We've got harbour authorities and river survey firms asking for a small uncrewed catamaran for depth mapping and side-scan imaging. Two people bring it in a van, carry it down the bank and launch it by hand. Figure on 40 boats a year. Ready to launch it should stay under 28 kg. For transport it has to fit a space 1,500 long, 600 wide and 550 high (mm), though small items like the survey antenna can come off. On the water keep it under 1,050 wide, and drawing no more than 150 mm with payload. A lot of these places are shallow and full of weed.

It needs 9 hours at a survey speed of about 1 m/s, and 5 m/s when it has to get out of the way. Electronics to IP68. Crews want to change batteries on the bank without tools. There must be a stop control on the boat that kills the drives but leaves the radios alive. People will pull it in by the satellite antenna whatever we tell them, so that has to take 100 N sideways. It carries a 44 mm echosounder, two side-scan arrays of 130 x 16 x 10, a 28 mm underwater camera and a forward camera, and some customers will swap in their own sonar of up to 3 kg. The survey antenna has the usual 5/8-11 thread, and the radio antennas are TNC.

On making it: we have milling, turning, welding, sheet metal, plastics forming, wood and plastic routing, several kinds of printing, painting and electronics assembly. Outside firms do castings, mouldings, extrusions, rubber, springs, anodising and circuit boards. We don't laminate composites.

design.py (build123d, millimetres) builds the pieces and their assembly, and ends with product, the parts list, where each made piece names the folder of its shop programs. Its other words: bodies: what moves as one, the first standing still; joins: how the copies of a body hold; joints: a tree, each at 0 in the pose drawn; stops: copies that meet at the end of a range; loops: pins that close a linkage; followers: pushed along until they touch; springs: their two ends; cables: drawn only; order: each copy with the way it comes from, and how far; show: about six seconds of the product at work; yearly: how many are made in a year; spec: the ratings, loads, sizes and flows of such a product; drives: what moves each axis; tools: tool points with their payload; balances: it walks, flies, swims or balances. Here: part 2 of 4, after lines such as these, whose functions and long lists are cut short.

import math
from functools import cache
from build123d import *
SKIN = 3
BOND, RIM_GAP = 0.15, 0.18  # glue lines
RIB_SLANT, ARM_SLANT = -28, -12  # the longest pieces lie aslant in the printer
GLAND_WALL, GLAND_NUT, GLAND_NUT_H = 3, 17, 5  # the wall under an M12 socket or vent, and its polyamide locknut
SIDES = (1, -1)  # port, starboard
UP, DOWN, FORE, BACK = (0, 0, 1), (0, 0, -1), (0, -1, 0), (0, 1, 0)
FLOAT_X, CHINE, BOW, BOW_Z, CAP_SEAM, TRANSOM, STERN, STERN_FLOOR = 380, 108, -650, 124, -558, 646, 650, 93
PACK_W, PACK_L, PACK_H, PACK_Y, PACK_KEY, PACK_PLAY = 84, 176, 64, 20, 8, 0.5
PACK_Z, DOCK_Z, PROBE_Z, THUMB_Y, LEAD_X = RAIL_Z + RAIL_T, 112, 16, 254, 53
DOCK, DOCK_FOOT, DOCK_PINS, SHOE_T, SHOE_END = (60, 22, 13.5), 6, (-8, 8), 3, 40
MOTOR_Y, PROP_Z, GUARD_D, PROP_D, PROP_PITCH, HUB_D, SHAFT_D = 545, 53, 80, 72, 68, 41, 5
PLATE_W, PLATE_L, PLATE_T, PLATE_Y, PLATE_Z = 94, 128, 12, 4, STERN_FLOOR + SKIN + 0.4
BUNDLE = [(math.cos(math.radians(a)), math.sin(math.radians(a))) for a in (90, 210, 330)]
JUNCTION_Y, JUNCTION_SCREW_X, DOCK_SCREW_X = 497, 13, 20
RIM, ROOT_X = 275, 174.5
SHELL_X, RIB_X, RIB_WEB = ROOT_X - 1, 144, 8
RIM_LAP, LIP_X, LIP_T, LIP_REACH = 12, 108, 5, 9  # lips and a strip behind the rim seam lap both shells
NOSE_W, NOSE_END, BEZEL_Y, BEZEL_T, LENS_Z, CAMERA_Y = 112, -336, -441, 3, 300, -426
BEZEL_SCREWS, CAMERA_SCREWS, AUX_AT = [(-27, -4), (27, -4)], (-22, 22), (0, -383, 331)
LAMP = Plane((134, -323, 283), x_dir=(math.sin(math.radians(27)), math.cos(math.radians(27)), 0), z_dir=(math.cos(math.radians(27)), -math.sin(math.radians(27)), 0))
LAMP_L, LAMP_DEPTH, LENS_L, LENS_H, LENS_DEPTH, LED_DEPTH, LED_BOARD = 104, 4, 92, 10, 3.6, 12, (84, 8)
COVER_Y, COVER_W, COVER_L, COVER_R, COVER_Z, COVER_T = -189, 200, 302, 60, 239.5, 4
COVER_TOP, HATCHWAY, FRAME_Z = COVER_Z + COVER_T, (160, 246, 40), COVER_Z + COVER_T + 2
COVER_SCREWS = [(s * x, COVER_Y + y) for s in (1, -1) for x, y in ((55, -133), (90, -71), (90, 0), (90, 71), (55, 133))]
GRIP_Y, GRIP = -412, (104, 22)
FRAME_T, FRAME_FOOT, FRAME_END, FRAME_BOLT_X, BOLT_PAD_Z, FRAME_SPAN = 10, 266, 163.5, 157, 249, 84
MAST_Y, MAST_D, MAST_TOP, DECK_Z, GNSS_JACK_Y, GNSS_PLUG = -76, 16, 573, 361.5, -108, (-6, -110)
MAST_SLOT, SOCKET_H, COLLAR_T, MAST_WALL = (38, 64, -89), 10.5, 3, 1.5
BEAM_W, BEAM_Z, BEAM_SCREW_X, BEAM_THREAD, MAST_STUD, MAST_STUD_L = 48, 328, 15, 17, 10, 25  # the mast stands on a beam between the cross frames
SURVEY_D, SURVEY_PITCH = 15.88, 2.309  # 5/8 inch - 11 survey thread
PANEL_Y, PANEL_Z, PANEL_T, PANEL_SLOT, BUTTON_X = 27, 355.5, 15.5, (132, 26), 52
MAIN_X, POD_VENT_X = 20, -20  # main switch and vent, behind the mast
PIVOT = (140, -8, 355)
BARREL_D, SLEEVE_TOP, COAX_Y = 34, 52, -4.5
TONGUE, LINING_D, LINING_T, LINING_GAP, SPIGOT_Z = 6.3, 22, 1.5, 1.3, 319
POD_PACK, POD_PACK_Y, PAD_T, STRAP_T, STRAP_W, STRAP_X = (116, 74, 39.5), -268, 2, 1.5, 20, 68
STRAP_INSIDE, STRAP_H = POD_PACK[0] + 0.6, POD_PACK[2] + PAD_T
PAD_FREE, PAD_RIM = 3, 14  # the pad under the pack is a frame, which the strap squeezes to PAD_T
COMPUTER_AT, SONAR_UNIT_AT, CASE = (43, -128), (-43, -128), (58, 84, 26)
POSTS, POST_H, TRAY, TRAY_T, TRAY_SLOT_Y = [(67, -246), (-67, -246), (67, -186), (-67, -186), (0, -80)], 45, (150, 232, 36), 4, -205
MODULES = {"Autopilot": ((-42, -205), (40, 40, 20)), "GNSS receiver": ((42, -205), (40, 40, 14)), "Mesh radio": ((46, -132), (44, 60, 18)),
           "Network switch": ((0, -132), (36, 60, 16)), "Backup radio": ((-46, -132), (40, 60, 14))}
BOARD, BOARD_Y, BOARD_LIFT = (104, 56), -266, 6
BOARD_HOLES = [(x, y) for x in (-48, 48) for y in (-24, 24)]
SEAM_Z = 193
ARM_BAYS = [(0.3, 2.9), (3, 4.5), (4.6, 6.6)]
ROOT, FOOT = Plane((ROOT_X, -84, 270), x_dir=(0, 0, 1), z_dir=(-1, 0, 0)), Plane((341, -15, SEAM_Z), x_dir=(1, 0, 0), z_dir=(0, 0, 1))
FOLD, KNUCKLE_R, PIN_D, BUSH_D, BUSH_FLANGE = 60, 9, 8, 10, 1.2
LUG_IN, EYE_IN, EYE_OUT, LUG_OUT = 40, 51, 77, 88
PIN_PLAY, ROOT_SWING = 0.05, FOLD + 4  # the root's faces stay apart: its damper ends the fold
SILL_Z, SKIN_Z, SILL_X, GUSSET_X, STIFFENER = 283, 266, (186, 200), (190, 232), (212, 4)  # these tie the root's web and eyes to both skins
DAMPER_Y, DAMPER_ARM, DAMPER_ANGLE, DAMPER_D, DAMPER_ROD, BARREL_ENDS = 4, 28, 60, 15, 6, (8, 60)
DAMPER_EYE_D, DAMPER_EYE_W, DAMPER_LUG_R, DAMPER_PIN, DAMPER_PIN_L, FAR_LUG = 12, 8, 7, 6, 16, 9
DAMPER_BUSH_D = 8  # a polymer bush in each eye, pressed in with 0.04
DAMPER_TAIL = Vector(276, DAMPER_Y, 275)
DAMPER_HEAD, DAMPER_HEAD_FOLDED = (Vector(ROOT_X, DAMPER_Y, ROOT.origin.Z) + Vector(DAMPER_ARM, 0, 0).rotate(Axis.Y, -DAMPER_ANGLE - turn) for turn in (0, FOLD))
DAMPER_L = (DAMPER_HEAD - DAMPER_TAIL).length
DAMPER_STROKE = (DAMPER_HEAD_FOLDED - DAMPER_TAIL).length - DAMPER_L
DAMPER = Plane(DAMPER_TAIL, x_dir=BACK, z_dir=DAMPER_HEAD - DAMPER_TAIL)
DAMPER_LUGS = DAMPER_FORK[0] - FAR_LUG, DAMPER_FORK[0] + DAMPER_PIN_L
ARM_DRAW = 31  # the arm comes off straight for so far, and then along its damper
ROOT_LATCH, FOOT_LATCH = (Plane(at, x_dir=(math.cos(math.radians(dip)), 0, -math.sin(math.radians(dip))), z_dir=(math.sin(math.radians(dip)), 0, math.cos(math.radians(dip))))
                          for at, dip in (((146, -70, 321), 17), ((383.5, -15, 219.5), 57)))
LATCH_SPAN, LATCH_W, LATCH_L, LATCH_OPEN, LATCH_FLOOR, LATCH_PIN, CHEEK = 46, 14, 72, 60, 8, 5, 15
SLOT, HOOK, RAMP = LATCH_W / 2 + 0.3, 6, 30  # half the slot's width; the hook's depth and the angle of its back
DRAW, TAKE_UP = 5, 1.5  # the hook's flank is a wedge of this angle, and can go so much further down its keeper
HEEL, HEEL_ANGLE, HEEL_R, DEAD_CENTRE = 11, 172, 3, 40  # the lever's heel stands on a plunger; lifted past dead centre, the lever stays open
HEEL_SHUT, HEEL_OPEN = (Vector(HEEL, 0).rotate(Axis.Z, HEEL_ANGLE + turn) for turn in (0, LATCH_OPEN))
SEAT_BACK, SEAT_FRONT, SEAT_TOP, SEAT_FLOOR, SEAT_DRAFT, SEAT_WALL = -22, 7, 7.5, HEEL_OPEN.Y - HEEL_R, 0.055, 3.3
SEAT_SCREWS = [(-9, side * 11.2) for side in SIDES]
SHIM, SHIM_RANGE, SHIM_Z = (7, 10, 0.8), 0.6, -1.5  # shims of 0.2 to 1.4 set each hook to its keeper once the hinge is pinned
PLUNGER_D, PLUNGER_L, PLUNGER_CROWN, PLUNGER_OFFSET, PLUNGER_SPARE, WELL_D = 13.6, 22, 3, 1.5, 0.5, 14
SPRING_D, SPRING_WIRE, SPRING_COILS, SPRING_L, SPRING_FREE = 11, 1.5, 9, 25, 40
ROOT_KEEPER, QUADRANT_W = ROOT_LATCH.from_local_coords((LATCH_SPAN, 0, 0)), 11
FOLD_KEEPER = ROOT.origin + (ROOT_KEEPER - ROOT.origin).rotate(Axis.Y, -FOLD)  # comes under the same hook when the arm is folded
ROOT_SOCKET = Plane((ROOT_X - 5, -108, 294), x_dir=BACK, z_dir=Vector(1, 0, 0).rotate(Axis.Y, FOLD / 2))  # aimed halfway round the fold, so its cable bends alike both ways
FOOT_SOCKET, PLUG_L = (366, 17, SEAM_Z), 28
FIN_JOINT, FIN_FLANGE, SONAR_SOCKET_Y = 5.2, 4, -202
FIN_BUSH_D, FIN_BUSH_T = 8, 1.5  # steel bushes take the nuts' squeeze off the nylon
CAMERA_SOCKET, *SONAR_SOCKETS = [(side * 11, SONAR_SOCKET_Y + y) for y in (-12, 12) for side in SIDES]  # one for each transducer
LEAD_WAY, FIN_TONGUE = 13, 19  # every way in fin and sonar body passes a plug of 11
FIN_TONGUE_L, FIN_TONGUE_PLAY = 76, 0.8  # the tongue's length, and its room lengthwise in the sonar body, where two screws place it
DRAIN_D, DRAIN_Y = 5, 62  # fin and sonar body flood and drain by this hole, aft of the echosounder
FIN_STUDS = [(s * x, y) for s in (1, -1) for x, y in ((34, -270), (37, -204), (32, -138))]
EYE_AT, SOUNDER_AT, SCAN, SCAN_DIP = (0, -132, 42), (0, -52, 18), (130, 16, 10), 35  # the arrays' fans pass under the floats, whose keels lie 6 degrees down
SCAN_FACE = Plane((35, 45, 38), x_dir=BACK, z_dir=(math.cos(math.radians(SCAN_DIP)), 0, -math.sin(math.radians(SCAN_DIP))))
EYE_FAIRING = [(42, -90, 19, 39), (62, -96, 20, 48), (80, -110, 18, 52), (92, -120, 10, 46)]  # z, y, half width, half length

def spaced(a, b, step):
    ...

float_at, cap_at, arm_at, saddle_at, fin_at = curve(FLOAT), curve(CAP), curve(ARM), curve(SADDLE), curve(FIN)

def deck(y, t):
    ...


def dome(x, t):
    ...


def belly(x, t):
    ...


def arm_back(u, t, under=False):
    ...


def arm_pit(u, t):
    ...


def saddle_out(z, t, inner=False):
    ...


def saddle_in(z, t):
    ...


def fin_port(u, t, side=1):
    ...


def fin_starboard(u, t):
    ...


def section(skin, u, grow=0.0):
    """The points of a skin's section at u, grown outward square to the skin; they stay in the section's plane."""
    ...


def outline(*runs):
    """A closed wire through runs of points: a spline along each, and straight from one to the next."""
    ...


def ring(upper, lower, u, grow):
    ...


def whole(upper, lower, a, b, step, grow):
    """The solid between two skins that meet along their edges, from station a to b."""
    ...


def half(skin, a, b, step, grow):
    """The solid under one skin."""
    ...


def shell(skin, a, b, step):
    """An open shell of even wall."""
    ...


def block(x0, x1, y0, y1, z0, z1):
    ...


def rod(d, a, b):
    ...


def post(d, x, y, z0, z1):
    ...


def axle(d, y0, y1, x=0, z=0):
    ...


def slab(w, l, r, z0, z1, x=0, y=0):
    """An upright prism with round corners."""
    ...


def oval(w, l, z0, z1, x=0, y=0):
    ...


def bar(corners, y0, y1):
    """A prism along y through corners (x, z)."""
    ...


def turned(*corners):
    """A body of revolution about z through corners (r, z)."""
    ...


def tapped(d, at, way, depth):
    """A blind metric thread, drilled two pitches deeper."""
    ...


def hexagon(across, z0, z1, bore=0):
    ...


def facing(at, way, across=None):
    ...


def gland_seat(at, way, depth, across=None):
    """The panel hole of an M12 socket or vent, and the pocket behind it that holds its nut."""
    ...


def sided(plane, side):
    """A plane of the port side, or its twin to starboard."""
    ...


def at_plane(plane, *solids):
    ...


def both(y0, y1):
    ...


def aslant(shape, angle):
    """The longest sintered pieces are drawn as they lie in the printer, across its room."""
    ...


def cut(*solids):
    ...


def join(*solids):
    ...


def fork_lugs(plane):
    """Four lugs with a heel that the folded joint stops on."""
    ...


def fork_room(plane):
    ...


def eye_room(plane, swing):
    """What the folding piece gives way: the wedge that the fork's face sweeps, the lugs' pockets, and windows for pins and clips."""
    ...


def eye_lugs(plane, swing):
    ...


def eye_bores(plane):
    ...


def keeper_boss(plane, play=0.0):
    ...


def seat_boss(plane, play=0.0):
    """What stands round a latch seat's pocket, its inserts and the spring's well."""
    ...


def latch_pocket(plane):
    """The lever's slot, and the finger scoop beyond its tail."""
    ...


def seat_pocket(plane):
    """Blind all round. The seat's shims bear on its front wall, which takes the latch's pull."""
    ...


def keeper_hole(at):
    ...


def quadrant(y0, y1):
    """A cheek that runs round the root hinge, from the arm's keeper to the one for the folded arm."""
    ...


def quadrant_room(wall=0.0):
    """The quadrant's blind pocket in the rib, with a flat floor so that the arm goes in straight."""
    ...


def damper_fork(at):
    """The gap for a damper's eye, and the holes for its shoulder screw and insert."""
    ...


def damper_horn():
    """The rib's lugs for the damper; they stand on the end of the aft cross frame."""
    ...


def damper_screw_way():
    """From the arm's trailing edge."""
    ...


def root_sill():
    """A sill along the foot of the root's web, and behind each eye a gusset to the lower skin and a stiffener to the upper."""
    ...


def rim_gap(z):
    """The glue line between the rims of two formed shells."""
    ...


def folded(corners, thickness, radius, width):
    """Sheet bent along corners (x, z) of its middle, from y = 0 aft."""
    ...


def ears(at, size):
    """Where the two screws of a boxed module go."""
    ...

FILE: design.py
# ================================================================ arms
def arm_room(a, b, grow):
    return whole(arm_back, arm_pit, a, b, 0.5, grow)


@cache
def make_port_arm_top():
    with BuildPart() as part:
        join(shell(arm_back, 0, 7, 0.5))
        join(arm_room(0, 3, 1.5) & keeper_boss(ROOT_LATCH), arm_room(4.5, 7, 1.5) & (keeper_boss(FOOT_LATCH) + seat_boss(FOOT_LATCH)))
        cut(latch_pocket(ROOT_LATCH), latch_pocket(FOOT_LATCH), seat_pocket(FOOT_LATCH))
        join(*(quadrant(*ys) for ys in both(SLOT + 0.2, CHEEK - 0.2)))
        cut(keeper_hole(ROOT_KEEPER), keeper_hole(FOLD_KEEPER), damper_screw_way())
    return aslant(part.part, ARM_SLANT)


@cache
def make_port_arm_bottom():
    """The lower skin with the end plates, ribs and hinge lugs."""
    webs = [(0, ARM_BAYS[0][0]), *((a[1], b[0]) for a, b in zip(ARM_BAYS, ARM_BAYS[1:])), (ARM_BAYS[-1][1], 7)]
    with BuildPart() as part:
        join(half(arm_pit, 0, 7, 0.5, SKIN))
        join(arm_room(0, 2, -BOND), *(arm_room(a - 0.1, min(b + 0.1, 7), -BOND) for a, b in webs[1:]))
        cut(arm_room(*ARM_BAYS[0], 0).cut(*root_sill()), *(arm_room(a, b, 0) for a, b in ARM_BAYS[1:]))
        cut(keeper_boss(ROOT_LATCH, BOND), keeper_boss(FOOT_LATCH, BOND), seat_boss(FOOT_LATCH, BOND))
        for a, b in webs[1:3]:
            x, z, lean, nose, tail, above, below = arm_at(a)
            up = Vector(math.sin(math.radians(lean)), 0, math.cos(math.radians(lean)))
            cut(Plane(Vector(x, (nose + tail) / 2, z) + up * (above - below) / 2, x_dir=(0, 1, 0), z_dir=(up.Z, 0, -up.X)).location * slab(120, 18, 9, -10, 10))  # harness
        cut(facing((ROOT_X, ROOT_SOCKET.origin.Y, 286), (1, 0, 0)) * slab(22, 38, 10.9, -1, 14), slab(42, 24, 9, SEAM_Z - 1, SEAM_Z + 16, FOOT_SOCKET[0] + 1, FOOT_SOCKET[1]))  # the plugs swing through these
        x, _, z = DAMPER_TAIL  # the damper's anchor and its way in
        join(arm_room(2, 4, 1.5) & block(x - 20, x + 10, *DAMPER_LUGS, 240, z + DAMPER_LUG_R))
        cut(*damper_fork(DAMPER_TAIL), damper_screw_way(), block(x - 25, x - 5.5, DAMPER_Y - 8.5, DAMPER_Y + 8.5, z - 6.5, z + 25))
        cut(block(ROOT_X - 1, SILL_X[1], DAMPER_LUGS[0] - 0.8, DAMPER_LUGS[1] + 5.5, SILL_Z + 1, 330), Pos(-ARM_DRAW, 0, 0) * DAMPER.location * post(DAMPER_D + 1.5, 0, 0, 45, DAMPER_L))
        cut(*eye_room(ROOT, ROOT_SWING))
        join(*eye_lugs(ROOT, ROOT_SWING), *fork_lugs(FOOT))
        cut(*eye_bores(ROOT), *fork_room(FOOT))
    return aslant(part.part, ARM_SLANT)


@cache
def make_port_saddle():
    with BuildPart() as part:
        join(whole(saddle_out, saddle_in, 140, SEAM_Z, 13, SKIN))
        cut(slab(40, 95, 19, 130, SEAM_Z - 5, 378, -115), slab(40, 80, 19, 130, SEAM_Z - 5, 378, 76))  # lightening
        cut(*eye_room(FOOT, FOLD))
        join(*eye_lugs(FOOT, FOLD))
        cut(Pos(FLOAT_X, 0, 0) * half(deck, -240, 210, 25, SKIN + BOND))
        cut(*eye_bores(FOOT), latch_pocket(FOOT_LATCH), gland_seat(FOOT_SOCKET, UP, 45))
        keeper = FOOT_LATCH.from_local_coords((LATCH_SPAN, 0, 0))
        cut(block(keeper.X - 14, keeper.X + 2.8, keeper.Y - 3 * CHEEK - 2, keeper.Y - CHEEK, 150, keeper.Z + 2.8))  # the keeper pin goes in from here
        cut(keeper_hole(keeper))
    return part.part


def make_starboard_arm_top():
    return mirror(make_port_arm_top(), Plane.YZ)


def make_starboard_arm_bottom():
    return mirror(make_port_arm_bottom(), Plane.YZ)


def make_starboard_saddle():
    return mirror(make_port_saddle(), Plane.YZ)


PIN_L, PIN_R = LUG_OUT - LUG_IN, (PIN_D - PIN_PLAY) / 2
HINGE_PIN = [(0, -2), (5.2, -2), (5.5, -1.7), (5.5, 0), (PIN_R, 0), (PIN_R, PIN_L + 0.5), (3, PIN_L + 0.5), (3, PIN_L + 1.3), (PIN_R, PIN_L + 1.3), (PIN_R, PIN_L + 3), (3.4, PIN_L + 3.6), (0, PIN_L + 3.6)]
# The eight reamed bushes of a hinge are bonded in line on a mandrel, so no pin runs in nylon.
FORK_BUSH = [(4, LUG_IN - EYE_IN), (4.6, LUG_IN - EYE_IN), (4.9, LUG_IN - EYE_IN + 0.6), (4.9, 0), (4, 0)]
HINGE_BUSH = [(4, -10), (4.6, -10), (4.9, -9.4), (4.9, 0), (7.5, 0), (7.5, BUSH_FLANGE), (4, BUSH_FLANGE)]


def make_hinge_pin():
    return turned(*HINGE_PIN)


def make_hinge_bush():
    return turned(*HINGE_BUSH)


def make_fork_bush():
    return turned(*FORK_BUSH)


def hook_flank(z):
    return LATCH_SPAN + LATCH_PIN / 2 / math.cos(math.radians(DRAW)) - z * math.tan(math.radians(DRAW))


HOOK_NEAR, HOOK_SHOULDER = LATCH_SPAN - LATCH_PIN / 2 - 0.8, TAKE_UP - 0.3


def lever_profile():
    """The hook's wedge draws the joint tight and locks itself; its back is a ramp, so it snaps over the keeper."""
    hub, crown, tip = 5.5, hook_flank(HOOK_SHOULDER), hook_flank(1 - HOOK)
    ramp_top = (tip + 1.6 + HOOK / math.tan(math.radians(RAMP)), 0)
    above, under = HEEL_SHUT + (0, HEEL_R), Vector(1, 0).rotate(Axis.Z, HEEL_ANGLE + math.degrees(math.acos((hub - HEEL_R) / HEEL)))
    with BuildSketch() as profile:
        with BuildLine():
            Polyline((0, -hub), (HOOK_NEAR, -4.5), (HOOK_NEAR, HOOK_SHOULDER))
            TangentArc((HOOK_NEAR, HOOK_SHOULDER), (crown, HOOK_SHOULDER), tangent=(0, 1))
            Polyline((crown, HOOK_SHOULDER), (tip, 1 - HOOK), (tip + 0.6, -HOOK), (tip + 1.6, -HOOK), ramp_top)
            RadiusArc(ramp_top, (LATCH_L - 6, 5.6), 6)
            Polyline((LATCH_L - 6, 5.6), (LATCH_L, 6), (LATCH_L, 8.5))
            RadiusArc((LATCH_L, 8.5), (-4, 9.5), -700)
            TangentArc(above, (-4, 9.5), tangent=(1, 0))
            ThreePointArc(above, HEEL_SHUT - (HEEL_R, 0), HEEL_SHUT + under * HEEL_R)
            Line(HEEL_SHUT + under * HEEL_R, under * hub)
            RadiusArc(under * hub, (0, -hub), -hub)
        make_face()
    return profile.sketch


def make_latch_lever():
    with BuildPart() as part:
        extrude(lever_profile(), amount=LATCH_W, dir=(0, 0, 1))
        cut(post(LATCH_PIN + 0.1, 0, 0, 0, LATCH_W))
    return part.part


def make_latch_seat():
    """A fork that is screwed in from outside with its lever and loose pin; the heel rests under its bridge while the keeper is away."""
    bridge = HEEL_SHUT.Y + HEEL_R + TAKE_UP * HEEL / LATCH_SPAN
    with BuildPart() as part:
        face = [(SEAT_FRONT + SEAT_DRAFT * z, z) for z in (SEAT_FLOOR + 3, SEAT_TOP)]
        add(bar([(SEAT_BACK, SEAT_FLOOR), (SEAT_FRONT - 3, SEAT_FLOOR), *face, (SEAT_BACK + 4, SEAT_TOP), (SEAT_BACK, SEAT_TOP - 2)], -CHEEK, CHEEK))
        front, lip = 2 * SEAT_FRONT, HEEL_SHUT.X + 0.4
        cut(bar([(SEAT_BACK, SEAT_FLOOR), (front, SEAT_FLOOR), (front, SEAT_TOP), (lip, SEAT_TOP), (lip, bridge), (-HEEL - HEEL_R, bridge), (SEAT_BACK, -2)], -SLOT, SLOT))
        cut(axle(LATCH_PIN + 0.1, -CHEEK, CHEEK), *(slab(3.4 + 2 * SHIM_RANGE, 3.4, 1.7, SEAT_FLOOR, SEAT_TOP, x, y) for x, y in SEAT_SCREWS))
    return part.part


def make_latch_shim():
    return slab(SHIM[0], SHIM[1], 1, 0, SHIM[2])


PLUNGER_BORE = SPRING_D + 0.3
LATCH_PLUNGER = [(0, 0), (PLUNGER_D / 2 - 0.3, 0), (PLUNGER_D / 2, -0.3), (PLUNGER_D / 2, 0.4 - PLUNGER_L), (PLUNGER_D / 2 - 0.4, -PLUNGER_L),
                 (PLUNGER_BORE / 2, -PLUNGER_L), (PLUNGER_BORE / 2, -PLUNGER_CROWN), (0, -PLUNGER_CROWN)]


def make_latch_plunger():
    return turned(*LATCH_PLUNGER)


def make_latch_spring():
    return tube(SPRING_D, SPRING_D - 2 * SPRING_WIRE, 0, SPRING_L)


# ================================================================ pod
def lamp_window(side, play=0.0, floor=260):
    return lamp_plane(side).location * Rot(-90, 0, 0) * slab(LAMP_L - 2 * play, 24, 4.5, floor - LAMP.origin.Z, 30, y=LAMP_DEPTH - 12 - play)


def nose_outline(grow, z0):
    return slab(NOSE_W + 2 * grow, 200, 54 + grow, z0, 380, y=NOSE_END + grow - 100)


def lamp_plane(side):
    return LAMP if side > 0 else Plane(sided(LAMP, -1).origin, x_dir=-sided(LAMP, -1).x_dir, z_dir=sided(LAMP, -1).z_dir)


LATCH_NOTCH, HINGE_NOTCH = (122, ROOT_LATCH.origin.Y, 2 * (CHEEK + SEAT_WALL)), (150, ROOT.origin.Y, 200)  # from x, at y, width


def notch(size, side=1, play=0.0, z0=200, z1=400):
    x, y, width = size
    return slab(80, width + 2 * play, 4.5, z0, z1, side * (x - play + 40), y)


def dome_openings():
    return [("camera nose", nose_outline(0, 260)), ("mast flange", slab(*MAST_SLOT[:2], 19, 330, 380, y=MAST_SLOT[2])), ("switch panel", slab(*PANEL_SLOT, 13, 320, 380, y=PANEL_Y)),
            *(("notch for a latch", notch(LATCH_NOTCH, side, 0.2)) for side in SIDES), *(("lamp window", lamp_window(side)) for side in SIDES)]


def antenna_holes():
    return [(side * PIVOT[0], PIVOT[1] + COAX_Y) for side in SIDES]


def make_pod_top():
    with BuildPart() as part:
        join(shell(dome, -SHELL_X, SHELL_X, 12))
        cut(rim_gap(RIM), *(prism for _, prism in dome_openings()))
        cut(*(post(8, x, y, 300, 350) for x, y in antenna_holes()))
    return part.part


def belly_openings():
    return [("service cover", slab(COVER_W + 4, COVER_L + 4, COVER_R + 2, 230, 270, y=COVER_Y)), ("grip cup", slab(*GRIP, 11, 230, 270, y=GRIP_Y)),
            *(("notch for a hinge", notch(HINGE_NOTCH, side, 0.2)) for side in SIDES)]


def make_pod_bottom():
    with BuildPart() as part:
        join(shell(belly, -SHELL_X, SHELL_X, 12))
        cut(rim_gap(RIM), *(prism for _, prism in belly_openings()))
    return part.part


def pod_room(a, b, grow=-BOND):
    return whole(dome, belly, a, b, 12, grow)


def rim_band(x, y0, y1):
    return block(-x, x, y0, y1, RIM - RIM_LAP, RIM + RIM_LAP)

def within_rim(x):
    """An upright prism that stands back from the rim, and takes the feather edge off the lips."""
    tail, nose = ([section(dome, u, -LIP_REACH)[end] for u in spaced(-x, x, 12)] for end in (0, -1))
    return Solid.extrude(Face(outline(tail, nose[::-1])), (0, 0, -RIM_LAP - 1))


def lamp_room(side, play=0.0):
    """What a lamp housing takes of the pod's inside."""
    return lamp_plane(side).location * block(-LAMP_L / 2 - 6 - play, LAMP_L / 2 + 6 + play, -20 - play, 17 + play, -16 - play, 20)


def make_rim_strip():
    with BuildPart() as part:
        join(pod_room(-RIB_X, RIB_X) & rim_band(RIB_X - BOND, 0, 300))
        cut(pod_room(-RIB_X, RIB_X, -LIP_T), within_rim(RIB_X))
    return part.part


FRAME_Y = [ROOT.origin.Y - FRAME_SPAN, ROOT.origin.Y + FRAME_SPAN]


BEAM_ENDS, BEAM_TOP = (FRAME_Y[0] + FRAME_T / 2, FRAME_Y[1] - FRAME_T / 2), BEAM_Z + FRAME_T
BEAM_SCREWS = [(side * BEAM_SCREW_X, BEAM_Z + FRAME_T / 2) for side in SIDES]


def frame_socket():
    """Shut all round a cross frame's end, so that the rib's flanges run through."""
    with BuildPart() as part:
        with BuildSketch(Plane.XZ):
            add(cross_frame_profile())
            offset(amount=BOND, kind=Kind.INTERSECTION)
            with Locations((RIB_X - 4, FRAME_FOOT)):
                Rectangle(40, 60, align=Align.MIN, mode=Mode.INTERSECT)
        extrude(amount=FRAME_T / 2 + BOND, both=True)
    return part.part


@cache
def make_port_root_rib():  # closes the pod's side and carries hinge, latch and cross frames
    latch_y, hinge_y = ROOT_LATCH.origin.Y, ROOT.origin.Y
    with BuildPart() as room:
        for x, y, z, long, high in ((RIB_X - 1, -95, 289, 176, 27), (ROOT_X - RIB_WEB, -87, 288, 146, 22)):
            with BuildSketch(Plane.YZ.offset(x)):
                with Locations((y, z)):
                    Ellipse(long, high)
        loft()
        cut(block(160, 180, hinge_y - 100, hinge_y + 100, 250, 283), keeper_boss(ROOT_LATCH), seat_boss(ROOT_LATCH), quadrant_room(3))
        cut(ROOT_SOCKET.location * post(30, 0, 0, -GLAND_WALL - GLAND_NUT_H, 15))
        cut(*(block(140, 180, y - 15, y + 15, 250, 340) for y in FRAME_Y))
    with BuildPart() as part:
        join(whole(dome, belly, RIB_X, ROOT_X, 8, -BOND))
        cut(room.part)
        pad = block(115, 160, latch_y - CHEEK - 10, latch_y + CHEEK + 10, 316, 350)
        join(half(dome, 96, RIB_X + 1, 8, -BOND) & pad.fuse(seat_boss(ROOT_LATCH), quadrant_room(3)))
        join(half(dome, 120, SHELL_X, 12, SKIN) & notch(LATCH_NOTCH) & (ROOT_LATCH.location * block(-40, 60, -30, 30, -5, 40)))
        join(half(belly, RIB_X + 2, SHELL_X, 8, SKIN) & notch(HINGE_NOTCH, z1=262))
        join(*fork_lugs(ROOT), *damper_horn(), *(post(13, FRAME_BOLT_X, y, BOLT_PAD_Z, 258) for y in FRAME_Y))
        cut(*fork_room(ROOT), latch_pocket(ROOT_LATCH), LAMP.location * block(-70, LAMP_L / 2 + 6.3, -8.2, 60, -16.3, 20))
        cut(seat_pocket(ROOT_LATCH), quadrant_room(), ROOT_LATCH.location * block(0, 20, -CHEEK - 0.3, CHEEK + 0.3, SEAT_FLOOR, -7))
        cut(gland_seat(ROOT_SOCKET.origin, ROOT_SOCKET.z_dir, 16, BACK), ROOT_SOCKET.location * post(22, 0, 0, 0, 20))  # room for a box spanner
        cut(*(Pos(0, y, 0) * frame_socket() for y in FRAME_Y), *damper_fork(DAMPER_HEAD))
        cut(*(post(5.5, FRAME_BOLT_X, y, 245, FRAME_FOOT + 1) for y in FRAME_Y))
    return aslant(part.part, RIB_SLANT)


def make_starboard_root_rib():
    return mirror(make_port_root_rib(), Plane.YZ)


def cross_frame_profile():
    with BuildSketch() as profile:
        with BuildLine():
            ThreePointArc((-FRAME_END, 298), (0, 349), (FRAME_END, 298))
            for side in (1, -1):
                Polyline((side * FRAME_END, 298), (side * FRAME_END, FRAME_FOOT), (side * 138, FRAME_FOOT), (side * 120, 297))
            ThreePointArc((-120, 297), (0, 326), (120, 297))
        make_face()
    return profile.sketch


def make_cross_frame():
    with BuildPart() as part:
        extrude(cross_frame_profile(), amount=FRAME_T, dir=(0, 0, 1))
        cut(*(tapped(5, (side * FRAME_BOLT_X, FRAME_FOOT, FRAME_T / 2), (0, 1, 0), 16) for side in (1, -1)))
        cut(*(post(5.5, x, z, 0, FRAME_T) for x, z in BEAM_SCREWS))
    return part.part


def make_mast_beam():
    with BuildPart() as part:
        with BuildSketch():
            with Locations((0, sum(BEAM_ENDS) / 2)):
                Rectangle(BEAM_W, BEAM_ENDS[1] - BEAM_ENDS[0])
            for y, d in ((MAST_Y, MAST_STUD + 2), (GNSS_JACK_Y, 14)):
                with Locations((0, y)):
                    Circle(d / 2, mode=Mode.SUBTRACT)
        extrude(amount=FRAME_T)
        cut(*(tapped(5, (x, y, FRAME_T / 2), way, BEAM_THREAD) for x, _ in BEAM_SCREWS for y, way in zip(BEAM_ENDS, (BACK, FORE))))
    return part.part


def bezel_profile(grow=0.0):
    """About the lens."""
    with BuildSketch() as profile:
        with BuildLine():
            Polyline((-37, 8), (-37, -20), (37, -20), (37, 8))
            ThreePointArc((37, 8), (0, 20), (-37, 8))
        make_face()
        fillet(profile.vertices(), 9)
        if grow:
            offset(amount=grow)
    return profile.sketch


def bezel_prism(grow, y0, y1):
    return Solid.extrude(Plane.XZ.offset(-y0).location * Pos(0, LENS_Z) * bezel_profile(grow).face(), (0, y1 - y0, 0))


SEAT_Y = BEZEL_Y + BEZEL_T
LENS_RING = [(14, 0), (17, 0), (17, 1), (15.5, 1), (15.5, 4.3), (15.2, 4.6), (14, 4.6)]
GLASS_Y = SEAT_Y + 4  # the back of the glass
WINDOW_SEAT = [(12, -4.5), (17, -4.5), (17, -1.5), (14, -1.5), (14, 0), (12, 0)]  # the glass lands on its spigot, with the O-ring squeezed by a quarter


def make_camera_nose():
    with BuildPart() as part:
        join(half(dome, -72, 72, 12, SKIN) & nose_outline(-0.2, RIM + BOND))
        lip = rim_band(LIP_X - 1, -470, -300).cut(*(lamp_room(side, BOND) for side in SIDES))  # behind the rim seam
        join(pod_room(-LIP_X, LIP_X) & (nose_outline(7, RIM + 2) + lip))
        join(bezel_prism(2.5, BEZEL_Y, -370), post(12, *AUX_AT[:2], 315, AUX_AT[2]))
        boss = bezel_prism(2, -470, CAMERA_Y)
        cut(pod_room(-LIP_X, LIP_X, -SKIN) - boss - rim_band(LIP_X + 1, -470, -299), pod_room(-LIP_X, LIP_X, -LIP_T) - boss, within_rim(LIP_X))
        cut(bezel_prism(0.25, -470, SEAT_Y), axle(33, CAMERA_Y, -380, z=LENS_Z), block(-29, 29, CAMERA_Y, -380, LENS_Z - 7, LENS_Z + 7))
        cut(axle(34.3, SEAT_Y - 1, GLASS_Y - WINDOW_SEAT[0][1] + BOND, z=LENS_Z) + axle(24, SEAT_Y, CAMERA_Y + 1, z=LENS_Z), post(6.5, *AUX_AT[:2], 318, 340))
        cut(*(axle(4, SEAT_Y - 1, SEAT_Y + 7.5, x, LENS_Z + z) for x, z in BEZEL_SCREWS), *(axle(4, CAMERA_Y - 7.5, CAMERA_Y + 1, x, LENS_Z) for x in CAMERA_SCREWS))
    return part.part


def make_bezel():
    with BuildPart() as part:
        with BuildSketch():
            add(bezel_profile())
            Circle(15.65, mode=Mode.SUBTRACT)
            with Locations(*BEZEL_SCREWS):
                Circle(1.7, mode=Mode.SUBTRACT)
        extrude(amount=BEZEL_T, dir=(0, 0, 1))
    return part.part


def make_lens_ring():
    return turned(*LENS_RING)


def make_window_seat():  # bonded in against a gauge on the bezel's seat
    return turned(*WINDOW_SEAT)


@cache
def make_port_lamp_housing():
    with BuildPart() as part:
        join(half(dome, 90, 170, 10, SKIN) & lamp_window(1, 0.2, RIM + BOND))
        below = block(RIB_X - BOND, 180, -400, -200, 200, RIM + 1), block(0, 180, -400, -200, 200, RIM - RIM_LAP), LAMP.location * block(-70, 70, -30, -7, -20, -9)
        join(whole(dome, belly, 90, 170, 10, -BOND) & lamp_room(1).cut(*below))  # with a lip behind the rim seam
        pocket = slab(LENS_L + 0.3, LENS_H + 0.3, 1.5, -LENS_DEPTH, 20) + slab(LED_BOARD[0] + 1, LED_BOARD[1] + 0.6, 1, -LED_DEPTH, 0) + slab(10, 5, 2.4, -20, 0)
        cut(LAMP.location * pocket)
    return part.part


def make_starboard_lamp_housing():
    return mirror(make_port_lamp_housing(), Plane.YZ)


def make_lamp_lens():
    return slab(LENS_L, LENS_H, 1.5, 0, 3)


def make_lamp_board():
    return slab(*LED_BOARD, 1, 0, 1.6)


def make_cover_frame():
    with BuildPart() as part:
        join(half(belly, -120, 120, 12, -BOND) & slab(COVER_W + 20, COVER_L + 20, COVER_R + 10, 230, 258, y=COVER_Y))
        join(slab(COVER_W + 3.6, COVER_L + 3.6, COVER_R + 1.8, FRAME_Z, 257, y=COVER_Y))
        join(*(post(9, x, y, COVER_TOP, FRAME_Z + 1) for x, y in COVER_SCREWS))  # the cover stops on these, with its gasket squeezed by a third
        cut(slab(*HATCHWAY, 230, 270, y=COVER_Y), *(post(5, x, y, COVER_TOP - 1, COVER_TOP + 10.5) for x, y in COVER_SCREWS))
    return part.part


def make_grip_cup():
    with BuildPart() as part:
        join(half(belly, -72, 72, 12, SKIN) & slab(GRIP[0] - 0.4, GRIP[1] - 0.4, 11, 230, 261.5, y=GRIP_Y))
        join(half(belly, -72, 72, 12, -BOND) & slab(GRIP[0] + 10, GRIP[1] + 10, 16, 230, RIM - RIM_LAP - 0.3, y=GRIP_Y))
        cut(slab(GRIP[0] - 5, GRIP[1] - 5, 9, 230, 260, y=GRIP_Y))
    return part.part


def make_cover_gasket():  # closed-cell EPDM foam: 190 N on each screw draw the cover up to its stops
    with BuildPart() as part:
        with BuildSketch():
            RectangleRounded(COVER_W, COVER_L, COVER_R)
            RectangleRounded(*HATCHWAY, mode=Mode.SUBTRACT)
            with Locations(*[(x, y - COVER_Y) for x, y in COVER_SCREWS]):
                Circle(4.75, mode=Mode.SUBTRACT)
        extrude(amount=3)
    return part.part


CASE_STUDS = [*ears(COMPUTER_AT, CASE), *ears(SONAR_UNIT_AT, CASE), (STRAP_X, POD_PACK_Y), (-STRAP_X, POD_PACK_Y)]
TRAY_SCREWS = [p for at, size in MODULES.values() for p in ears(at, size)]
BOARD_SCREWS = [(x, y + BOARD_Y) for x, y in BOARD_HOLES]
# The M3 studs are clinched in blind holes. The fin's studs pass through the cover from inside, in sealant, so their nuts draw their heads onto a shoulder.
STUD_HOLE, STUD_SINK = {3: 4.4, 5: 7.9}, 1.9


def make_service_cover():
    with BuildPart() as part:
        with BuildSketch():
            with Locations((0, COVER_Y)):
                RectangleRounded(COVER_W, COVER_L, COVER_R)
            for places, d in ((COVER_SCREWS, 4.5), (FIN_STUDS, 5.2), ([CAMERA_SOCKET, *SONAR_SOCKETS], 12)):
                with Locations(*places):
                    Circle(d / 2, mode=Mode.SUBTRACT)
        extrude(amount=COVER_T)
        cut(*(post(STUD_HOLE[3], x, y, COVER_T - STUD_SINK, COVER_T) for x, y in CASE_STUDS + POSTS))
        cut(*(post(STUD_HOLE[5], x, y, COVER_T - STUD_SINK, COVER_T) for x, y in FIN_STUDS))
    return part.part


def make_tray():
    with BuildPart() as part:
        with BuildSketch():
            with Locations((0, COVER_Y)):
                RectangleRounded(*TRAY)
            with Locations((0, TRAY_SLOT_Y)):
                RectangleRounded(36, 56, 6, mode=Mode.SUBTRACT)
            for places, d in ((POSTS, 3.4), (TRAY_SCREWS + BOARD_SCREWS, 3)):
                with Locations(*places):
                    Circle(d / 2, mode=Mode.SUBTRACT)
        extrude(amount=TRAY_T)
    return part.part


def make_battery_strap():
    x, low, high = (STRAP_INSIDE + STRAP_T) / 2, STRAP_T / 2, STRAP_H + STRAP_T / 2
    with BuildPart() as part:
        add(folded([(-STRAP_X - 6, low), (-x, low), (-x, high), (x, high), (x, low), (STRAP_X + 6, low)], STRAP_T, STRAP_T, STRAP_W))
        cut(*(post(3.4, side * STRAP_X, STRAP_W / 2, 0, STRAP_T) for side in (1, -1)))
    return part.part


def make_battery_pad():  # soft closed-cell EPDM foam, ASTM D1056 2A1: it presses the pack into its strap
    with BuildPart() as part:
        with BuildSketch():
            RectangleRounded(*POD_PACK[:2], 6)
            RectangleRounded(*(side - 2 * PAD_RIM for side in POD_PACK[:2]), 6, mode=Mode.SUBTRACT)
        extrude(amount=PAD_FREE)
    return part.part


def make_power_board():
    with BuildPart() as part:
        with BuildSketch():
            RectangleRounded(*BOARD, 2)
            with Locations(*BOARD_HOLES):
                Circle(1.6, mode=Mode.SUBTRACT)
        extrude(amount=1.6)
    return part.part


# ================================================================ deck fittings
def make_mast_flange():
    with BuildPart() as part:
        join(oval(68, 88, 345, DECK_Z, y=MAST_SLOT[2] + 2))
        cut(half(dome, -48, 48, 12, SKIN + BOND))
        join(slab(MAST_SLOT[0] - 0.4, MAST_SLOT[1] - 0.4, 19, DECK_Z - 14, DECK_Z - 0.5, y=MAST_SLOT[2]))
        cut(post(30.2, 0, MAST_Y, DECK_Z - 4.5, 370) + post(22.2, 0, MAST_Y, 340, 370), post(14.1, 0, GNSS_JACK_Y, 340, 370))
    return part.part


MAST_STEP = BEAM_TOP - DECK_Z
STUD_END = MAST_STEP - MAST_STUD_L
MAST_SOCKET = [(0, STUD_END), (MAST_STUD / 2 - 1, STUD_END), (MAST_STUD / 2, STUD_END + 1), (MAST_STUD / 2, MAST_STEP), (10.5, MAST_STEP), (11, MAST_STEP + 0.5),
               (11, -4), (15, -4), (15, 0), (10.9, 0), (10.9, 3), (12, 3), (12, SOCKET_H - 1), (11, SOCKET_H), (8, SOCKET_H), (8, -16), (0, -16)]
MAST_FOOT = [(0, -24), (7.3, -24), (7.97, -23.3), (7.97, 0), (10.5, 0), (10.5, COLLAR_T), (6.45, COLLAR_T), (6.45, 32.5), (6, 33), (0, 33)]
MAST_NUT = [(12, 0), (18.4, 0), (19, 0.6), (19, 14.9), (18.4, 15.5), (8.2, 15.5), (8.2, 12.5), (12.2, 12.5), (12.2, 9.5), (12, 9.5)]
MAST_HEAD = [(0, -35), (6, -35), (6.45, -34.5), (6.45, -11), (10, -11), (10, 0), (6.3, 0), (6.3, 4), (SURVEY_D / 2, 4), (SURVEY_D / 2, 14.4), (6.3, 16), (0, 16)]
MAST_BASE, FLUTES, FLUTE_D, FLUTE_R, FLUTE_FOOT = DECK_Z + SOCKET_H + COLLAR_T, 8, 8, 21.2, 4.5
MAST_L = MAST_TOP - 11 - MAST_BASE


def make_mast_socket():  # M24 x 1.5 above; below, an M10 nut draws its shoulder onto the mast beam
    return turned(*MAST_SOCKET)


def make_mast_foot():
    return turned(*MAST_FOOT)


def make_mast_nut():
    with BuildPart() as part:
        add(turned(*MAST_NUT))
        with Locations((0, 0, FLUTE_FOOT)), PolarLocations(FLUTE_R, FLUTES):
            Cylinder(FLUTE_D / 2, 20, align=(Align.CENTER, Align.CENTER, Align.MIN), mode=Mode.SUBTRACT)
    return part.part


def make_mast():
    return tube(MAST_D, MAST_D - 2 * MAST_WALL, 0, MAST_L)


def make_mast_head():
    return turned(*MAST_HEAD)


def make_switch_panel():
    with BuildPart() as part:
        join(slab(PANEL_SLOT[0] + 8, PANEL_SLOT[1] + 8, 17, 335, PANEL_Z, y=PANEL_Y))
        cut(half(dome, -84, 84, 12, SKIN + BOND))
        join(slab(PANEL_SLOT[0] - 0.4, PANEL_SLOT[1] - 0.4, 13, PANEL_Z - PANEL_T, PANEL_Z - 0.5, y=PANEL_Y))
        cut(*(post(16.2, x, PANEL_Y, 330, 360) for x in (BUTTON_X, -BUTTON_X, MAIN_X)), gland_seat((POD_VENT_X, PANEL_Y, PANEL_Z), UP, 20))  # 16 mm panel holes
    return part.part


@cache
def make_port_antenna_base():
    x, y, z = PIVOT
    with BuildPart() as part:
        join(oval(46, 50, 310, z - 18, x + 1, y))
        cut(half(dome, 110, 170, 10, SKIN + BOND))
        join(block(x - TONGUE, x + TONGUE, y - 8, y + 8, z - 19, z) + rod(24, (x - TONGUE, y, z), (x + TONGUE, y, z)), post(7.6, x, y + COAX_Y, SPIGOT_Z, z - 19))
        with BuildSketch(Plane.YZ.offset(x)):  # the coax runs in this slot, round a hub that takes the screw's squeeze
            with Locations((y, z)):
                Polygon((-13, -18), (-2, -18), (-2, 0), (13, 0), (13, 13), (-13, 13), align=None)
                Circle(4.5, mode=Mode.SUBTRACT)
        extrude(amount=1.8, both=True, mode=Mode.SUBTRACT)
        cut(rod(5.2, (x - 10, y, z), (x + 10, y, z)), post(3.4, x, y + COAX_Y, 310, z - 17))
    return part.part


def make_starboard_antenna_base():
    return mirror(make_port_antenna_base(), Plane.YZ)


def make_antenna_knuckle():
    r = BARREL_D / 2
    with BuildPart() as part:
        Cylinder(r, BARREL_D, rotation=(0, 90, 0))
        fillet(part.edges().filter_by(GeomType.CIRCLE), 3)
        add(post(25, 0, 0, 0, SLEEVE_TOP))
        with BuildSketch(Plane.YZ):  # its ends are the stops, upright and laid aft
            Circle(12.5)
            Polygon((-8, 0), (-8, -30), (30, -30), (30, 8), (0, 8), align=None)
        extrude(amount=TONGUE + LINING_GAP, both=True, mode=Mode.SUBTRACT)
        cut(post(14.1, 0, 0, SLEEVE_TOP - 16, SLEEVE_TOP), post(12, 0, 0, 0, SLEEVE_TOP), rod(5.2, (-r, 0, 0), (r, 0, 0)), rod(10, (13, 0, 0), (r, 0, 0)))
        with BuildSketch(Plane.YZ.offset(-10.5)):
            RegularPolygon(4.1, 6, major_radius=False)
        extrude(amount=-7, mode=Mode.SUBTRACT)
    return part.part


def make_friction_washer():  # at 140 N from the screw the pair holds 1.3 N m, three times the laid whip's moment
    return tube(LINING_D, 5.3, 0, LINING_T)


# ================================================================ fin
def fin_body(a, b, grow):
    return whole(fin_port, fin_starboard, a, b, 0.33, grow)


JOINT = Plane((fin_port(FIN_JOINT, 0) + fin_port(FIN_JOINT, 1)) / 2, x_dir=(1, 0, 0), z_dir=Vector(1, 0, 0).cross(fin_port(FIN_JOINT, 0) - fin_port(FIN_JOINT, 1)))  # Z points up the fin
JOINT_SCREWS = (-8, 38)


def make_fin():  # it floods, and comes off with six nuts and four plugs, the pod staying shut
    with BuildPart() as part:
        join(fin_body(0, FIN_JOINT, SKIN))
        cut(block(-90, 90, -360, -40, COVER_Z - 3.5, COVER_Z + 1) - Solid.extrude(Face(ring(fin_port, fin_starboard, 0, SKIN / 2)).translate((0, 0, 2)), (0, 0, -7)))  # no feather edge
        join(JOINT.location * slab(FIN_TONGUE, FIN_TONGUE_L, 7, -18, 2, y=15))
        cut(fin_body(1.1, FIN_JOINT - 0.15, 0), slab(46, 56, 12, 220, 245, y=SONAR_SOCKET_Y), JOINT.location * slab(LEAD_WAY, 34, 5, -20, 12, y=15))
        cut(*(post(FIN_BUSH_D + 0.2, x, y, 220, COVER_Z + 1) + post(13, x, y, 190, COVER_Z - FIN_FLANGE) for x, y in FIN_STUDS))
        cut(*at_plane(JOINT, *(rod(3.1, (-12, y, -10), (12, y, -10)) for y in JOINT_SCREWS)))
    return part.part


def scan_flare(side, depth, angle):
    """The flat round a side-scan array, flaring out of the body or into it."""
    with BuildPart() as part:
        for z in (0, depth):
            with BuildSketch(sided(SCAN_FACE, side).offset(z)):
                grow = 2 * abs(z) * math.tan(math.radians(angle))
                SlotOverall(SCAN[0] + 18 + 2 * grow, SCAN[1] + 5 + grow)
        loft()
    return part.part


def make_sonar_body():
    (_, eye_y, eye_z), (_, sounder_y, sounder_z) = EYE_AT, SOUNDER_AT
    with BuildPart() as fairing:
        for z, y, wide, long in EYE_FAIRING:
            with BuildSketch(Plane((0, y, z))):
                Ellipse(wide, long)
        loft()
        split(bisect_by=JOINT.offset(-2), keep=Keep.BOTTOM)
    with BuildPart() as part:
        join(fin_body(FIN_JOINT, 11, SKIN))
        join(facing((0, eye_y, eye_z), BACK) * turned((0, 0), (16.5, 0), (18, 1.5), (19, 20), (20, 75), (0, 75)), post(54, 0, sounder_y, sounder_z, 50))
        join(fairing.part)
        join(*(scan_flare(side, -14, 28) for side in SIDES))
        cut(*(scan_flare(side, 8, 50) for side in SIDES))
        cut(JOINT.location * slab(FIN_TONGUE + 0.3, FIN_TONGUE_L + FIN_TONGUE_PLAY, 7, -18.3, 2, y=15))
        cut(slab(22, 172, 10, 46, 84, y=-14), JOINT.location * slab(LEAD_WAY, 34, 5, -45, 0, y=15))  # room for the leads and their plugs
        cut(post(DRAIN_D, 0, DRAIN_Y, 0, 50))
        cut(axle(28.2, eye_y - 30, eye_y + 42, z=eye_z), rod(LEAD_WAY + 3, (0, eye_y + 32, eye_z + 2), (0, eye_y + 62, eye_z + 20)))
        cut(post(44.2, 0, sounder_y, 0, sounder_z + 24) + post(LEAD_WAY + 3, 0, sounder_y, 0, 60))
        for face in (sided(SCAN_FACE, side) for side in SIDES):
            cut(face.location * (block(-SCAN[0] / 2 - BOND, SCAN[0] / 2 + BOND, -SCAN[1] / 2 - BOND, SCAN[1] / 2 + BOND, -SCAN[2], 1) + slab(30, LEAD_WAY, 4, -36, 0, -20)))
        cut(*at_plane(JOINT, *(rod(4.3, (0, y, -10), (-40, y, -10)) + rod(8.5, (-12, y, -10), (-40, y, -10)) for y in JOINT_SCREWS)))
    return part.part


# ================================================================ bought pieces
def tube(outside, bore, z0, z1):
    return turned((bore / 2, z0), (outside / 2, z0), (outside / 2, z1), (bore / 2, z1))


def screw(d, length, head, top, key):
    """head: corners (r, z) of its outline; key: the socket across its flats."""
    with BuildPart() as part:
        add(turned((0, -length), (d * 0.38, -length), (d / 2, d * 0.12 - length), *head, (0, top)))
        add(hexagon(key, top - 0.4 * d, top), mode=Mode.SUBTRACT)
    return part.part


def cap_screw(d, length):
    r = {3: 2.75, 4: 3.5}[d]
    return screw(d, length, [(d / 2, 0), (r, 0), (r, 0.9 * d), (r - 0.3, d)], d, {3: 2.5, 4: 3}[d])


def button_screw(d, length):
    return screw(d, length, [(d / 2, 0), (0.95 * d, 0), (0.95 * d, 0.1 * d), (0.75 * d, 0.37 * d), (0.42 * d, 0.55 * d)], 0.55 * d, d / 2 + 0.5)


def tapping_screw(d, length):
    return screw(d, length, [(d / 2, 0), (0.95 * d, 0), (0.95 * d, 0.45 * d), (0.62 * d, 0.83 * d)], 0.83 * d, d / 2)


def hand_screw(d, length, head_d, head_h, collar_d, collar_h):
    """DIN 464."""
    with BuildPart() as part:
        add(turned((0, -length), (d / 2, -length), (d / 2, 0), (collar_d / 2, 0), (collar_d / 2, collar_h), (head_d / 2, collar_h), (head_d / 2, head_h - 0.5), (head_d / 2 - 0.5, head_h), (0, head_h)))
        with PolarLocations(head_d / 2 + 0.4, 12):
            Cylinder(0.9, 2 * head_h, mode=Mode.SUBTRACT)
    return part.part


def stud(d, length):
    knurl = STUD_HOLE[d] / 2 + 0.05
    return turned((0, -STUD_SINK), (knurl - 0.3, -STUD_SINK), (knurl, 0.3 - STUD_SINK), (knurl, 0), (d / 2, 0), (d / 2, length - 0.4), (d / 2 - 0.4, length), (0, length))


def make_fin_bush():
    return turned((2.75, -FIN_FLANGE), (FIN_BUSH_D / 2, -FIN_FLANGE), (FIN_BUSH_D / 2, 0), (6, 0), (6, FIN_BUSH_T), (2.75, FIN_BUSH_T))


def make_damper_screw():
    """ISO 7379."""
    r = DAMPER_PIN / 2 - 0.01
    return screw(5, DAMPER_PIN_L + 9.5, [(2.5, -DAMPER_PIN_L), (r, -DAMPER_PIN_L), (r, 0), (5, 0), (5, 4.1), (4.6, 4.5)], 4.5, 3)


def damper_eye(z):
    ends = (-DAMPER_EYE_W / 2, 0, z), (DAMPER_EYE_W / 2, 0, z)
    return rod(DAMPER_EYE_D, *ends) - rod(DAMPER_BUSH_D, *ends)


DAMPER_BORE, DAMPER_STOP = 12, BARREL_ENDS[1] - 7


def make_damper_barrel():
    floor, mouth = BARREL_ENDS
    with BuildPart() as part:
        join(damper_eye(0), post(DAMPER_ROD, 0, 0, 5, floor), post(DAMPER_D, 0, 0, floor, mouth))
        cut(post(DAMPER_BORE, 0, 0, floor + 3, DAMPER_STOP), post(DAMPER_ROD + 0.06, 0, 0, DAMPER_STOP, mouth))
    return part.part


def make_damper_rod():
    piston = DAMPER_STOP - DAMPER_STROKE
    with BuildPart() as part:
        join(damper_eye(DAMPER_L), post(DAMPER_ROD, 0, 0, piston, DAMPER_L - 5), post(DAMPER_BORE - 0.06, 0, 0, piston - 6, piston))
    return part.part


def e_clip(groove, outside, thickness):
    return tube(outside, groove, 0, thickness) - block(-0.42 * groove, 0.42 * groove, 0, outside, 0, 1)


def panel_socket(body, across, coupling):
    """Sealed in its hole and through its contacts; z points out of the panel."""
    return turned((0, -9), (body / 2, -9), (body / 2, 3), (coupling / 2, 3), (coupling / 2, 11), (0, 11)) + hexagon(across, 0, 3)


def round_plug(coupling, outside, length):
    r = outside / 2
    return turned((coupling / 2, 3.5), (r - 0.4, 3.5), (r, 4), (r, 14), (r - 0.7, 14.5), (r - 0.7, length - 6), (r - 1.8, length), (0, length), (0, 11), (coupling / 2, 11))


def make_motor_gland():
    with BuildPart() as part:
        add(turned((0, -8), (8, -8), (8, 0), (7.6, 0), (7.6, 5.5), (10.6, 5.5), (10.6, 19), (7.6, 25), (0, 25)))
        add(hexagon(19, 0, 3.5))
        cut(*(post(3.2, 2.6 * x, 2.6 * y, -8, 25) for x, y in BUNDLE))
    return part.part


def make_vent():
    return turned((0, -8), (6, -8), (6, 0), (8, 0), (8, 4.5), (6.5, 6), (0, 6))


def module(size):
    """A boxed unit with two ears."""
    with BuildPart() as part:
        add(slab(size[0], size[1], 3, 0, size[2]))
        add(slab(9, size[1] + 15, 3, 0, 2))
        cut(*(post(3.4, x, y, 0, 2) for x, y in ears((0, 0), size)))
    return part.part


def pack(size):
    with BuildPart() as part:
        Box(*size, align=(Align.CENTER, Align.CENTER, Align.MIN))
        fillet(part.edges(), 4)
    return part.part


def make_pod_battery():
    with BuildPart() as part:
        add(pack((*POD_PACK[:2], POD_PACK[2] + STRAP_T)))
        cut(block(-STRAP_X, STRAP_X, -STRAP_W / 2 - 0.2, STRAP_W / 2 + 0.2, POD_PACK[2], 50))  # the strap lies in this groove
        cut(*(block(*xs, -STRAP_W / 2 - 0.2, STRAP_W / 2 + 0.2, POD_PACK[2] - 1, 50) for xs in both(POD_PACK[0] / 2 - 3, STRAP_X)))
    return part.part

def make_drive_battery():
    with BuildPart() as part:
        add(pack((PACK_W, PACK_L, PACK_H)))
        cut(slab(60, 20, 7, PACK_H - 26, PACK_H, y=PACK_L / 2 - 19) + block(-30, 30, PACK_L / 2 - 19, PACK_L / 2, PACK_H - 26, PACK_H - 8))  # a handle, reached from aft and from above
        cut(block(PACK_W / 2 - PACK_KEY, PACK_W / 2, -PACK_L / 2, PACK_L / 2, PACK_H - PACK_KEY, PACK_H))  # the key
        cut(*(axle(6, -PACK_L / 2, 10 - PACK_L / 2, x, DOCK_Z - PACK_Z) for x in DOCK_PINS))
    return part.part


def terminal_block(w, h, depth, screw_x):
    with BuildPart() as part:
        add(slab(w, h, 2, 0, depth))
        cut(*(post(3.1, x, 0, 0, 4) + post(6.2, x, 0, 3.5, depth) for x in (-screw_x, screw_x)))
    return part.part


def make_battery_dock():
    with BuildPart() as part:
        add(terminal_block(*DOCK, DOCK_SCREW_X))
        add([post(6, x, 0, DOCK[2], DOCK[2] + 9) for x in DOCK_PINS])
    return part.part


def make_bow_camera():
    with BuildPart() as part:
        add(turned((0, -30), (15, -30), (15, 0), (11, 0), (11, 7.5), (8, 7.5), (7, 5.5), (4, 5.5), (0, 6.5)))
        add(slab(54, 11, 4, -2, 0))
        cut(*(post(3.4, x, 0, -2, 0) for x in CAMERA_SCREWS))
    return part.part


def make_gnss_base():
    x, y = GNSS_PLUG[0], GNSS_PLUG[1] - MAST_Y
    with BuildPart() as part:
        with BuildSketch(Plane.XZ):
            with BuildLine():
                Polyline((71, 36), (72, 37), (72, 42), (0, 42), (0, 18), (SURVEY_D / 2, 18), (SURVEY_D / 2, 0), (14, 0))
                Spline((14, 0), (21, 12), (36, 24), (71, 36))
            make_face()
        revolve(axis=Axis.Z)
        add(post(14, x, y, 18, 32))
        add(post(11.1, x, y, 6, 18))  # TNC, 7/16 inch - 28
    return part.part


def make_gnss_radome():
    with BuildPart() as part:
        with BuildSketch(Plane.XZ):
            with BuildLine():
                Polyline((0, 62), (0, 42), (69, 42), (68, 45))
                RadiusArc((68, 45), (0, 62), -144.5)
            make_face()
        revolve(axis=Axis.Z)
    return part.part


def make_tnc_jack():
    return turned((0, -14), (7, -14), (7, 0), (5.55, 0), (5.55, 14), (0, 14)) + hexagon(15, 0, 3)


def tnc_plug(*tail):
    """Its coupling nut, from the jack's tip at z = 0."""
    return turned((5.55, -8), (7.5, -8), (8, -7), (8, 2), (6.5, 3), *tail, (0, tail[-1][1]), (0, 0), (5.55, 0))


def make_deck_plug():
    ribs = [(r - 0.25 * k, 16 + 4 * k + rise) for k in range(6) for r, rise in ((3.2, 0), (3.2, 1.5), (4.6, 1.5), (4.5, 4))]
    return tnc_plug((5, 3), (5, 14), (4.6, 16), *ribs)


def make_long_antenna():
    coils = [(r, 16 + 3 * k + rise) for k in range(10) for r, rise in ((6, 0), (7.7, 0.8), (7.7, 2))]
    return tnc_plug((8, 3), (8, 12), (6, 13), *coils, (6, 46), (8.2, 46), (8.2, 75), (7, 76), (7, 433), (7.5, 433), (7.5, 436), (6.5, 437))


def make_short_antenna():
    with BuildPart() as part:
        add(turned((0, 19), (9.5, 19), (9.8, 150), (9.5, 162), (6, 164), (0, 164)))
        with BuildSketch(Plane.YZ):
            for side in (1, -1):
                Polygon((side * 10, 70), (side * 3.5, 128), (side * 3, 170), (side * 12, 170), align=None)
        extrude(amount=12, both=True, mode=Mode.SUBTRACT)
    return part.part


def make_stop_switch():
    return turned((0, -40), (7.5, -40), (7.5, -26), (8, -26), (8, 0), (10, 0), (10, 2), (4, 2), (4, -10), (0, -10))


def make_stop_button():
    return turned((0, -7), (3.95, -7), (3.95, 5), (10.3, 5), (10.3, 3.2), (11.5, 3.2), (12, 15.5), (11, 16.5), (0, 16.5))


def make_main_switch():
    return turned((0, -34), (7.5, -34), (7.5, -26), (8, -26), (8, 0), (10, 0), (9, 2), (6, 2), (6, -8), (0, -8))


def make_service_socket():
    return turned((0, -30), (7.5, -30), (7.5, -26), (8, -26), (8, 0), (10.5, 0), (10.5, 3), (9, 3), (9, 13), (0, 13))


def make_socket_cap():
    with BuildPart() as part:
        add(turned((9, 4), (13.5, 4), (13.5, 16.5), (12, 18), (0, 18), (0, 13), (9, 13)))
        with PolarLocations(15, 10):
            Cylinder(2.5, 40, mode=Mode.SUBTRACT)
    return part.part


def make_underwater_camera():
    with BuildPart() as part:
        add(turned((0, -42), (14, -42), (14, 1), (13.5, 1.5), (11, 1.5), (11, 0), (0, 0)))
        with Locations((0, 0, 1.5)), PolarLocations(12.3, 4, 45):  # pin holes in the port's retaining ring
            Hole(0.75, 1.5)
    return part.part


def make_camera_port():
    with BuildPart() as part:
        with BuildSketch(Plane.XZ):
            with BuildLine():
                Polyline((0, 4), (0, 0), (10.9, 0), (10.9, 1))
                RadiusArc((10.9, 1), (0, 4), -21.3)
            make_face()
        revolve(axis=Axis.Z)
    return part.part


# ================================================================ assembly
WAY_OUT = Vector(math.cos(math.radians(222)), 0, math.sin(math.radians(222)))  # through a hinge's window, in its plane


def in_floats(*places):
    return [Pos(side * FLOAT_X, 0, 0) * place for side in SIDES for place in places]


def in_thrusters(*places):
    return in_floats(*(Pos(0, MOTOR_Y, PROP_Z) * place for place in places))


def in_hinges(*spots):
    """spots: (distance from the hinge's middle, +1 to point outward), for both its ends."""
    return [sided(plane, side).location * facing((0, end * y, 0), (0, end * way, 0), Vector(0, end * way, 0).cross(WAY_OUT))
            for side in SIDES for plane in (ROOT, FOOT) for end in (1, -1) for y, way in spots]


def in_latches(*places):
    return [sided(plane, side).location * place for side in SIDES for plane in (ROOT_LATCH, FOOT_LATCH) for place in places]


def at_dampers(y, way):
    """On the axis of both eyes of each damper."""
    return [facing((side * at.X, y, at.Z), way) for side in SIDES for at in (DAMPER_HEAD, DAMPER_TAIL)]


def at_root(side):
    return sided(ROOT_SOCKET, side).location


def at_foot(side):
    return Pos(side * FOOT_SOCKET[0], *FOOT_SOCKET[1:])


def in_pivots(*places):
    return [Pos(side * PIVOT[0], *PIVOT[1:]) * place for side in SIDES for place in places]


def on_lens_axis(y, x=0, z=0, way=FORE):
    return facing((x, y, LENS_Z + z), way)


if __name__ == "__main__":
    HERE, RIB_LEVEL, ARM_LEVEL = Location(), Rot(-RIB_SLANT, 0, 0), Rot(-ARM_SLANT, 0, 0)
    JACK_TIP, PLATE_TOP = PIVOT[2] + SLEEVE_TOP + 14, PLATE_Z + PLATE_T
    insert_m3, insert_m4, insert_m4_long = tube(4, 3, -6, 0), tube(5, 4, -6, 0), tube(5, 4, -8, 0)
    m3x8, m3x10, vent, m5_nut = cap_screw(3, 8), cap_screw(3, 10), make_vent(), hexagon(8, 0, 4.7, 5) + tube(7.4, 5, 4.7, 6.2)
    m8_socket, m8_plug, keeper_pin = panel_socket(12, 15, 8), round_plug(8, 11, PLUG_L), post(LATCH_PIN, 0, 0, 0, 2 * CHEEK)
    small_tapper, probe, jack, lens = tapping_screw(2.9, 9.5), slab(20, 10, 2, 0, 3), make_tnc_jack(), make_lamp_lens()

    def copies(piece, places):
        return [place * piece for place in places]

    assembly = Compound(children=[
        HERE * make_pod_bottom(),  # Pod bottom-1
        HERE * make_pod_top(),  # Pod top-1
        RIB_LEVEL * make_port_root_rib(),  # Port root rib-1
        RIB_LEVEL * make_starboard_root_rib(),  # Starboard root rib-1
        *copies(make_cross_frame(), [facing((0, y + FRAME_T / 2, 0), FORE) for y in FRAME_Y]),  # Cross frame
        Pos(0, 0, BEAM_Z) * make_mast_beam(),  # Mast beam-1
        *copies(button_screw(5, 25), [facing((x, y + way * FRAME_T / 2, z), (0, way, 0)) for y, way in zip(FRAME_Y, (-1, 1)) for x, z in BEAM_SCREWS]),  # Beam screw
        *copies(tube(10, 5.3, 0, 1), [facing((s * FRAME_BOLT_X, y, BOLT_PAD_Z), DOWN) for s in SIDES for y in FRAME_Y]),  # Sealing washer
        *copies(button_screw(5, 30), [facing((s * FRAME_BOLT_X, y, BOLT_PAD_Z - 1), DOWN) for s in SIDES for y in FRAME_Y]),  # Frame screw
        HERE * make_cover_frame(),  # Cover frame-1
        HERE * make_grip_cup(),  # Grip cup-1
        HERE * make_rim_strip(),  # Rim strip-1
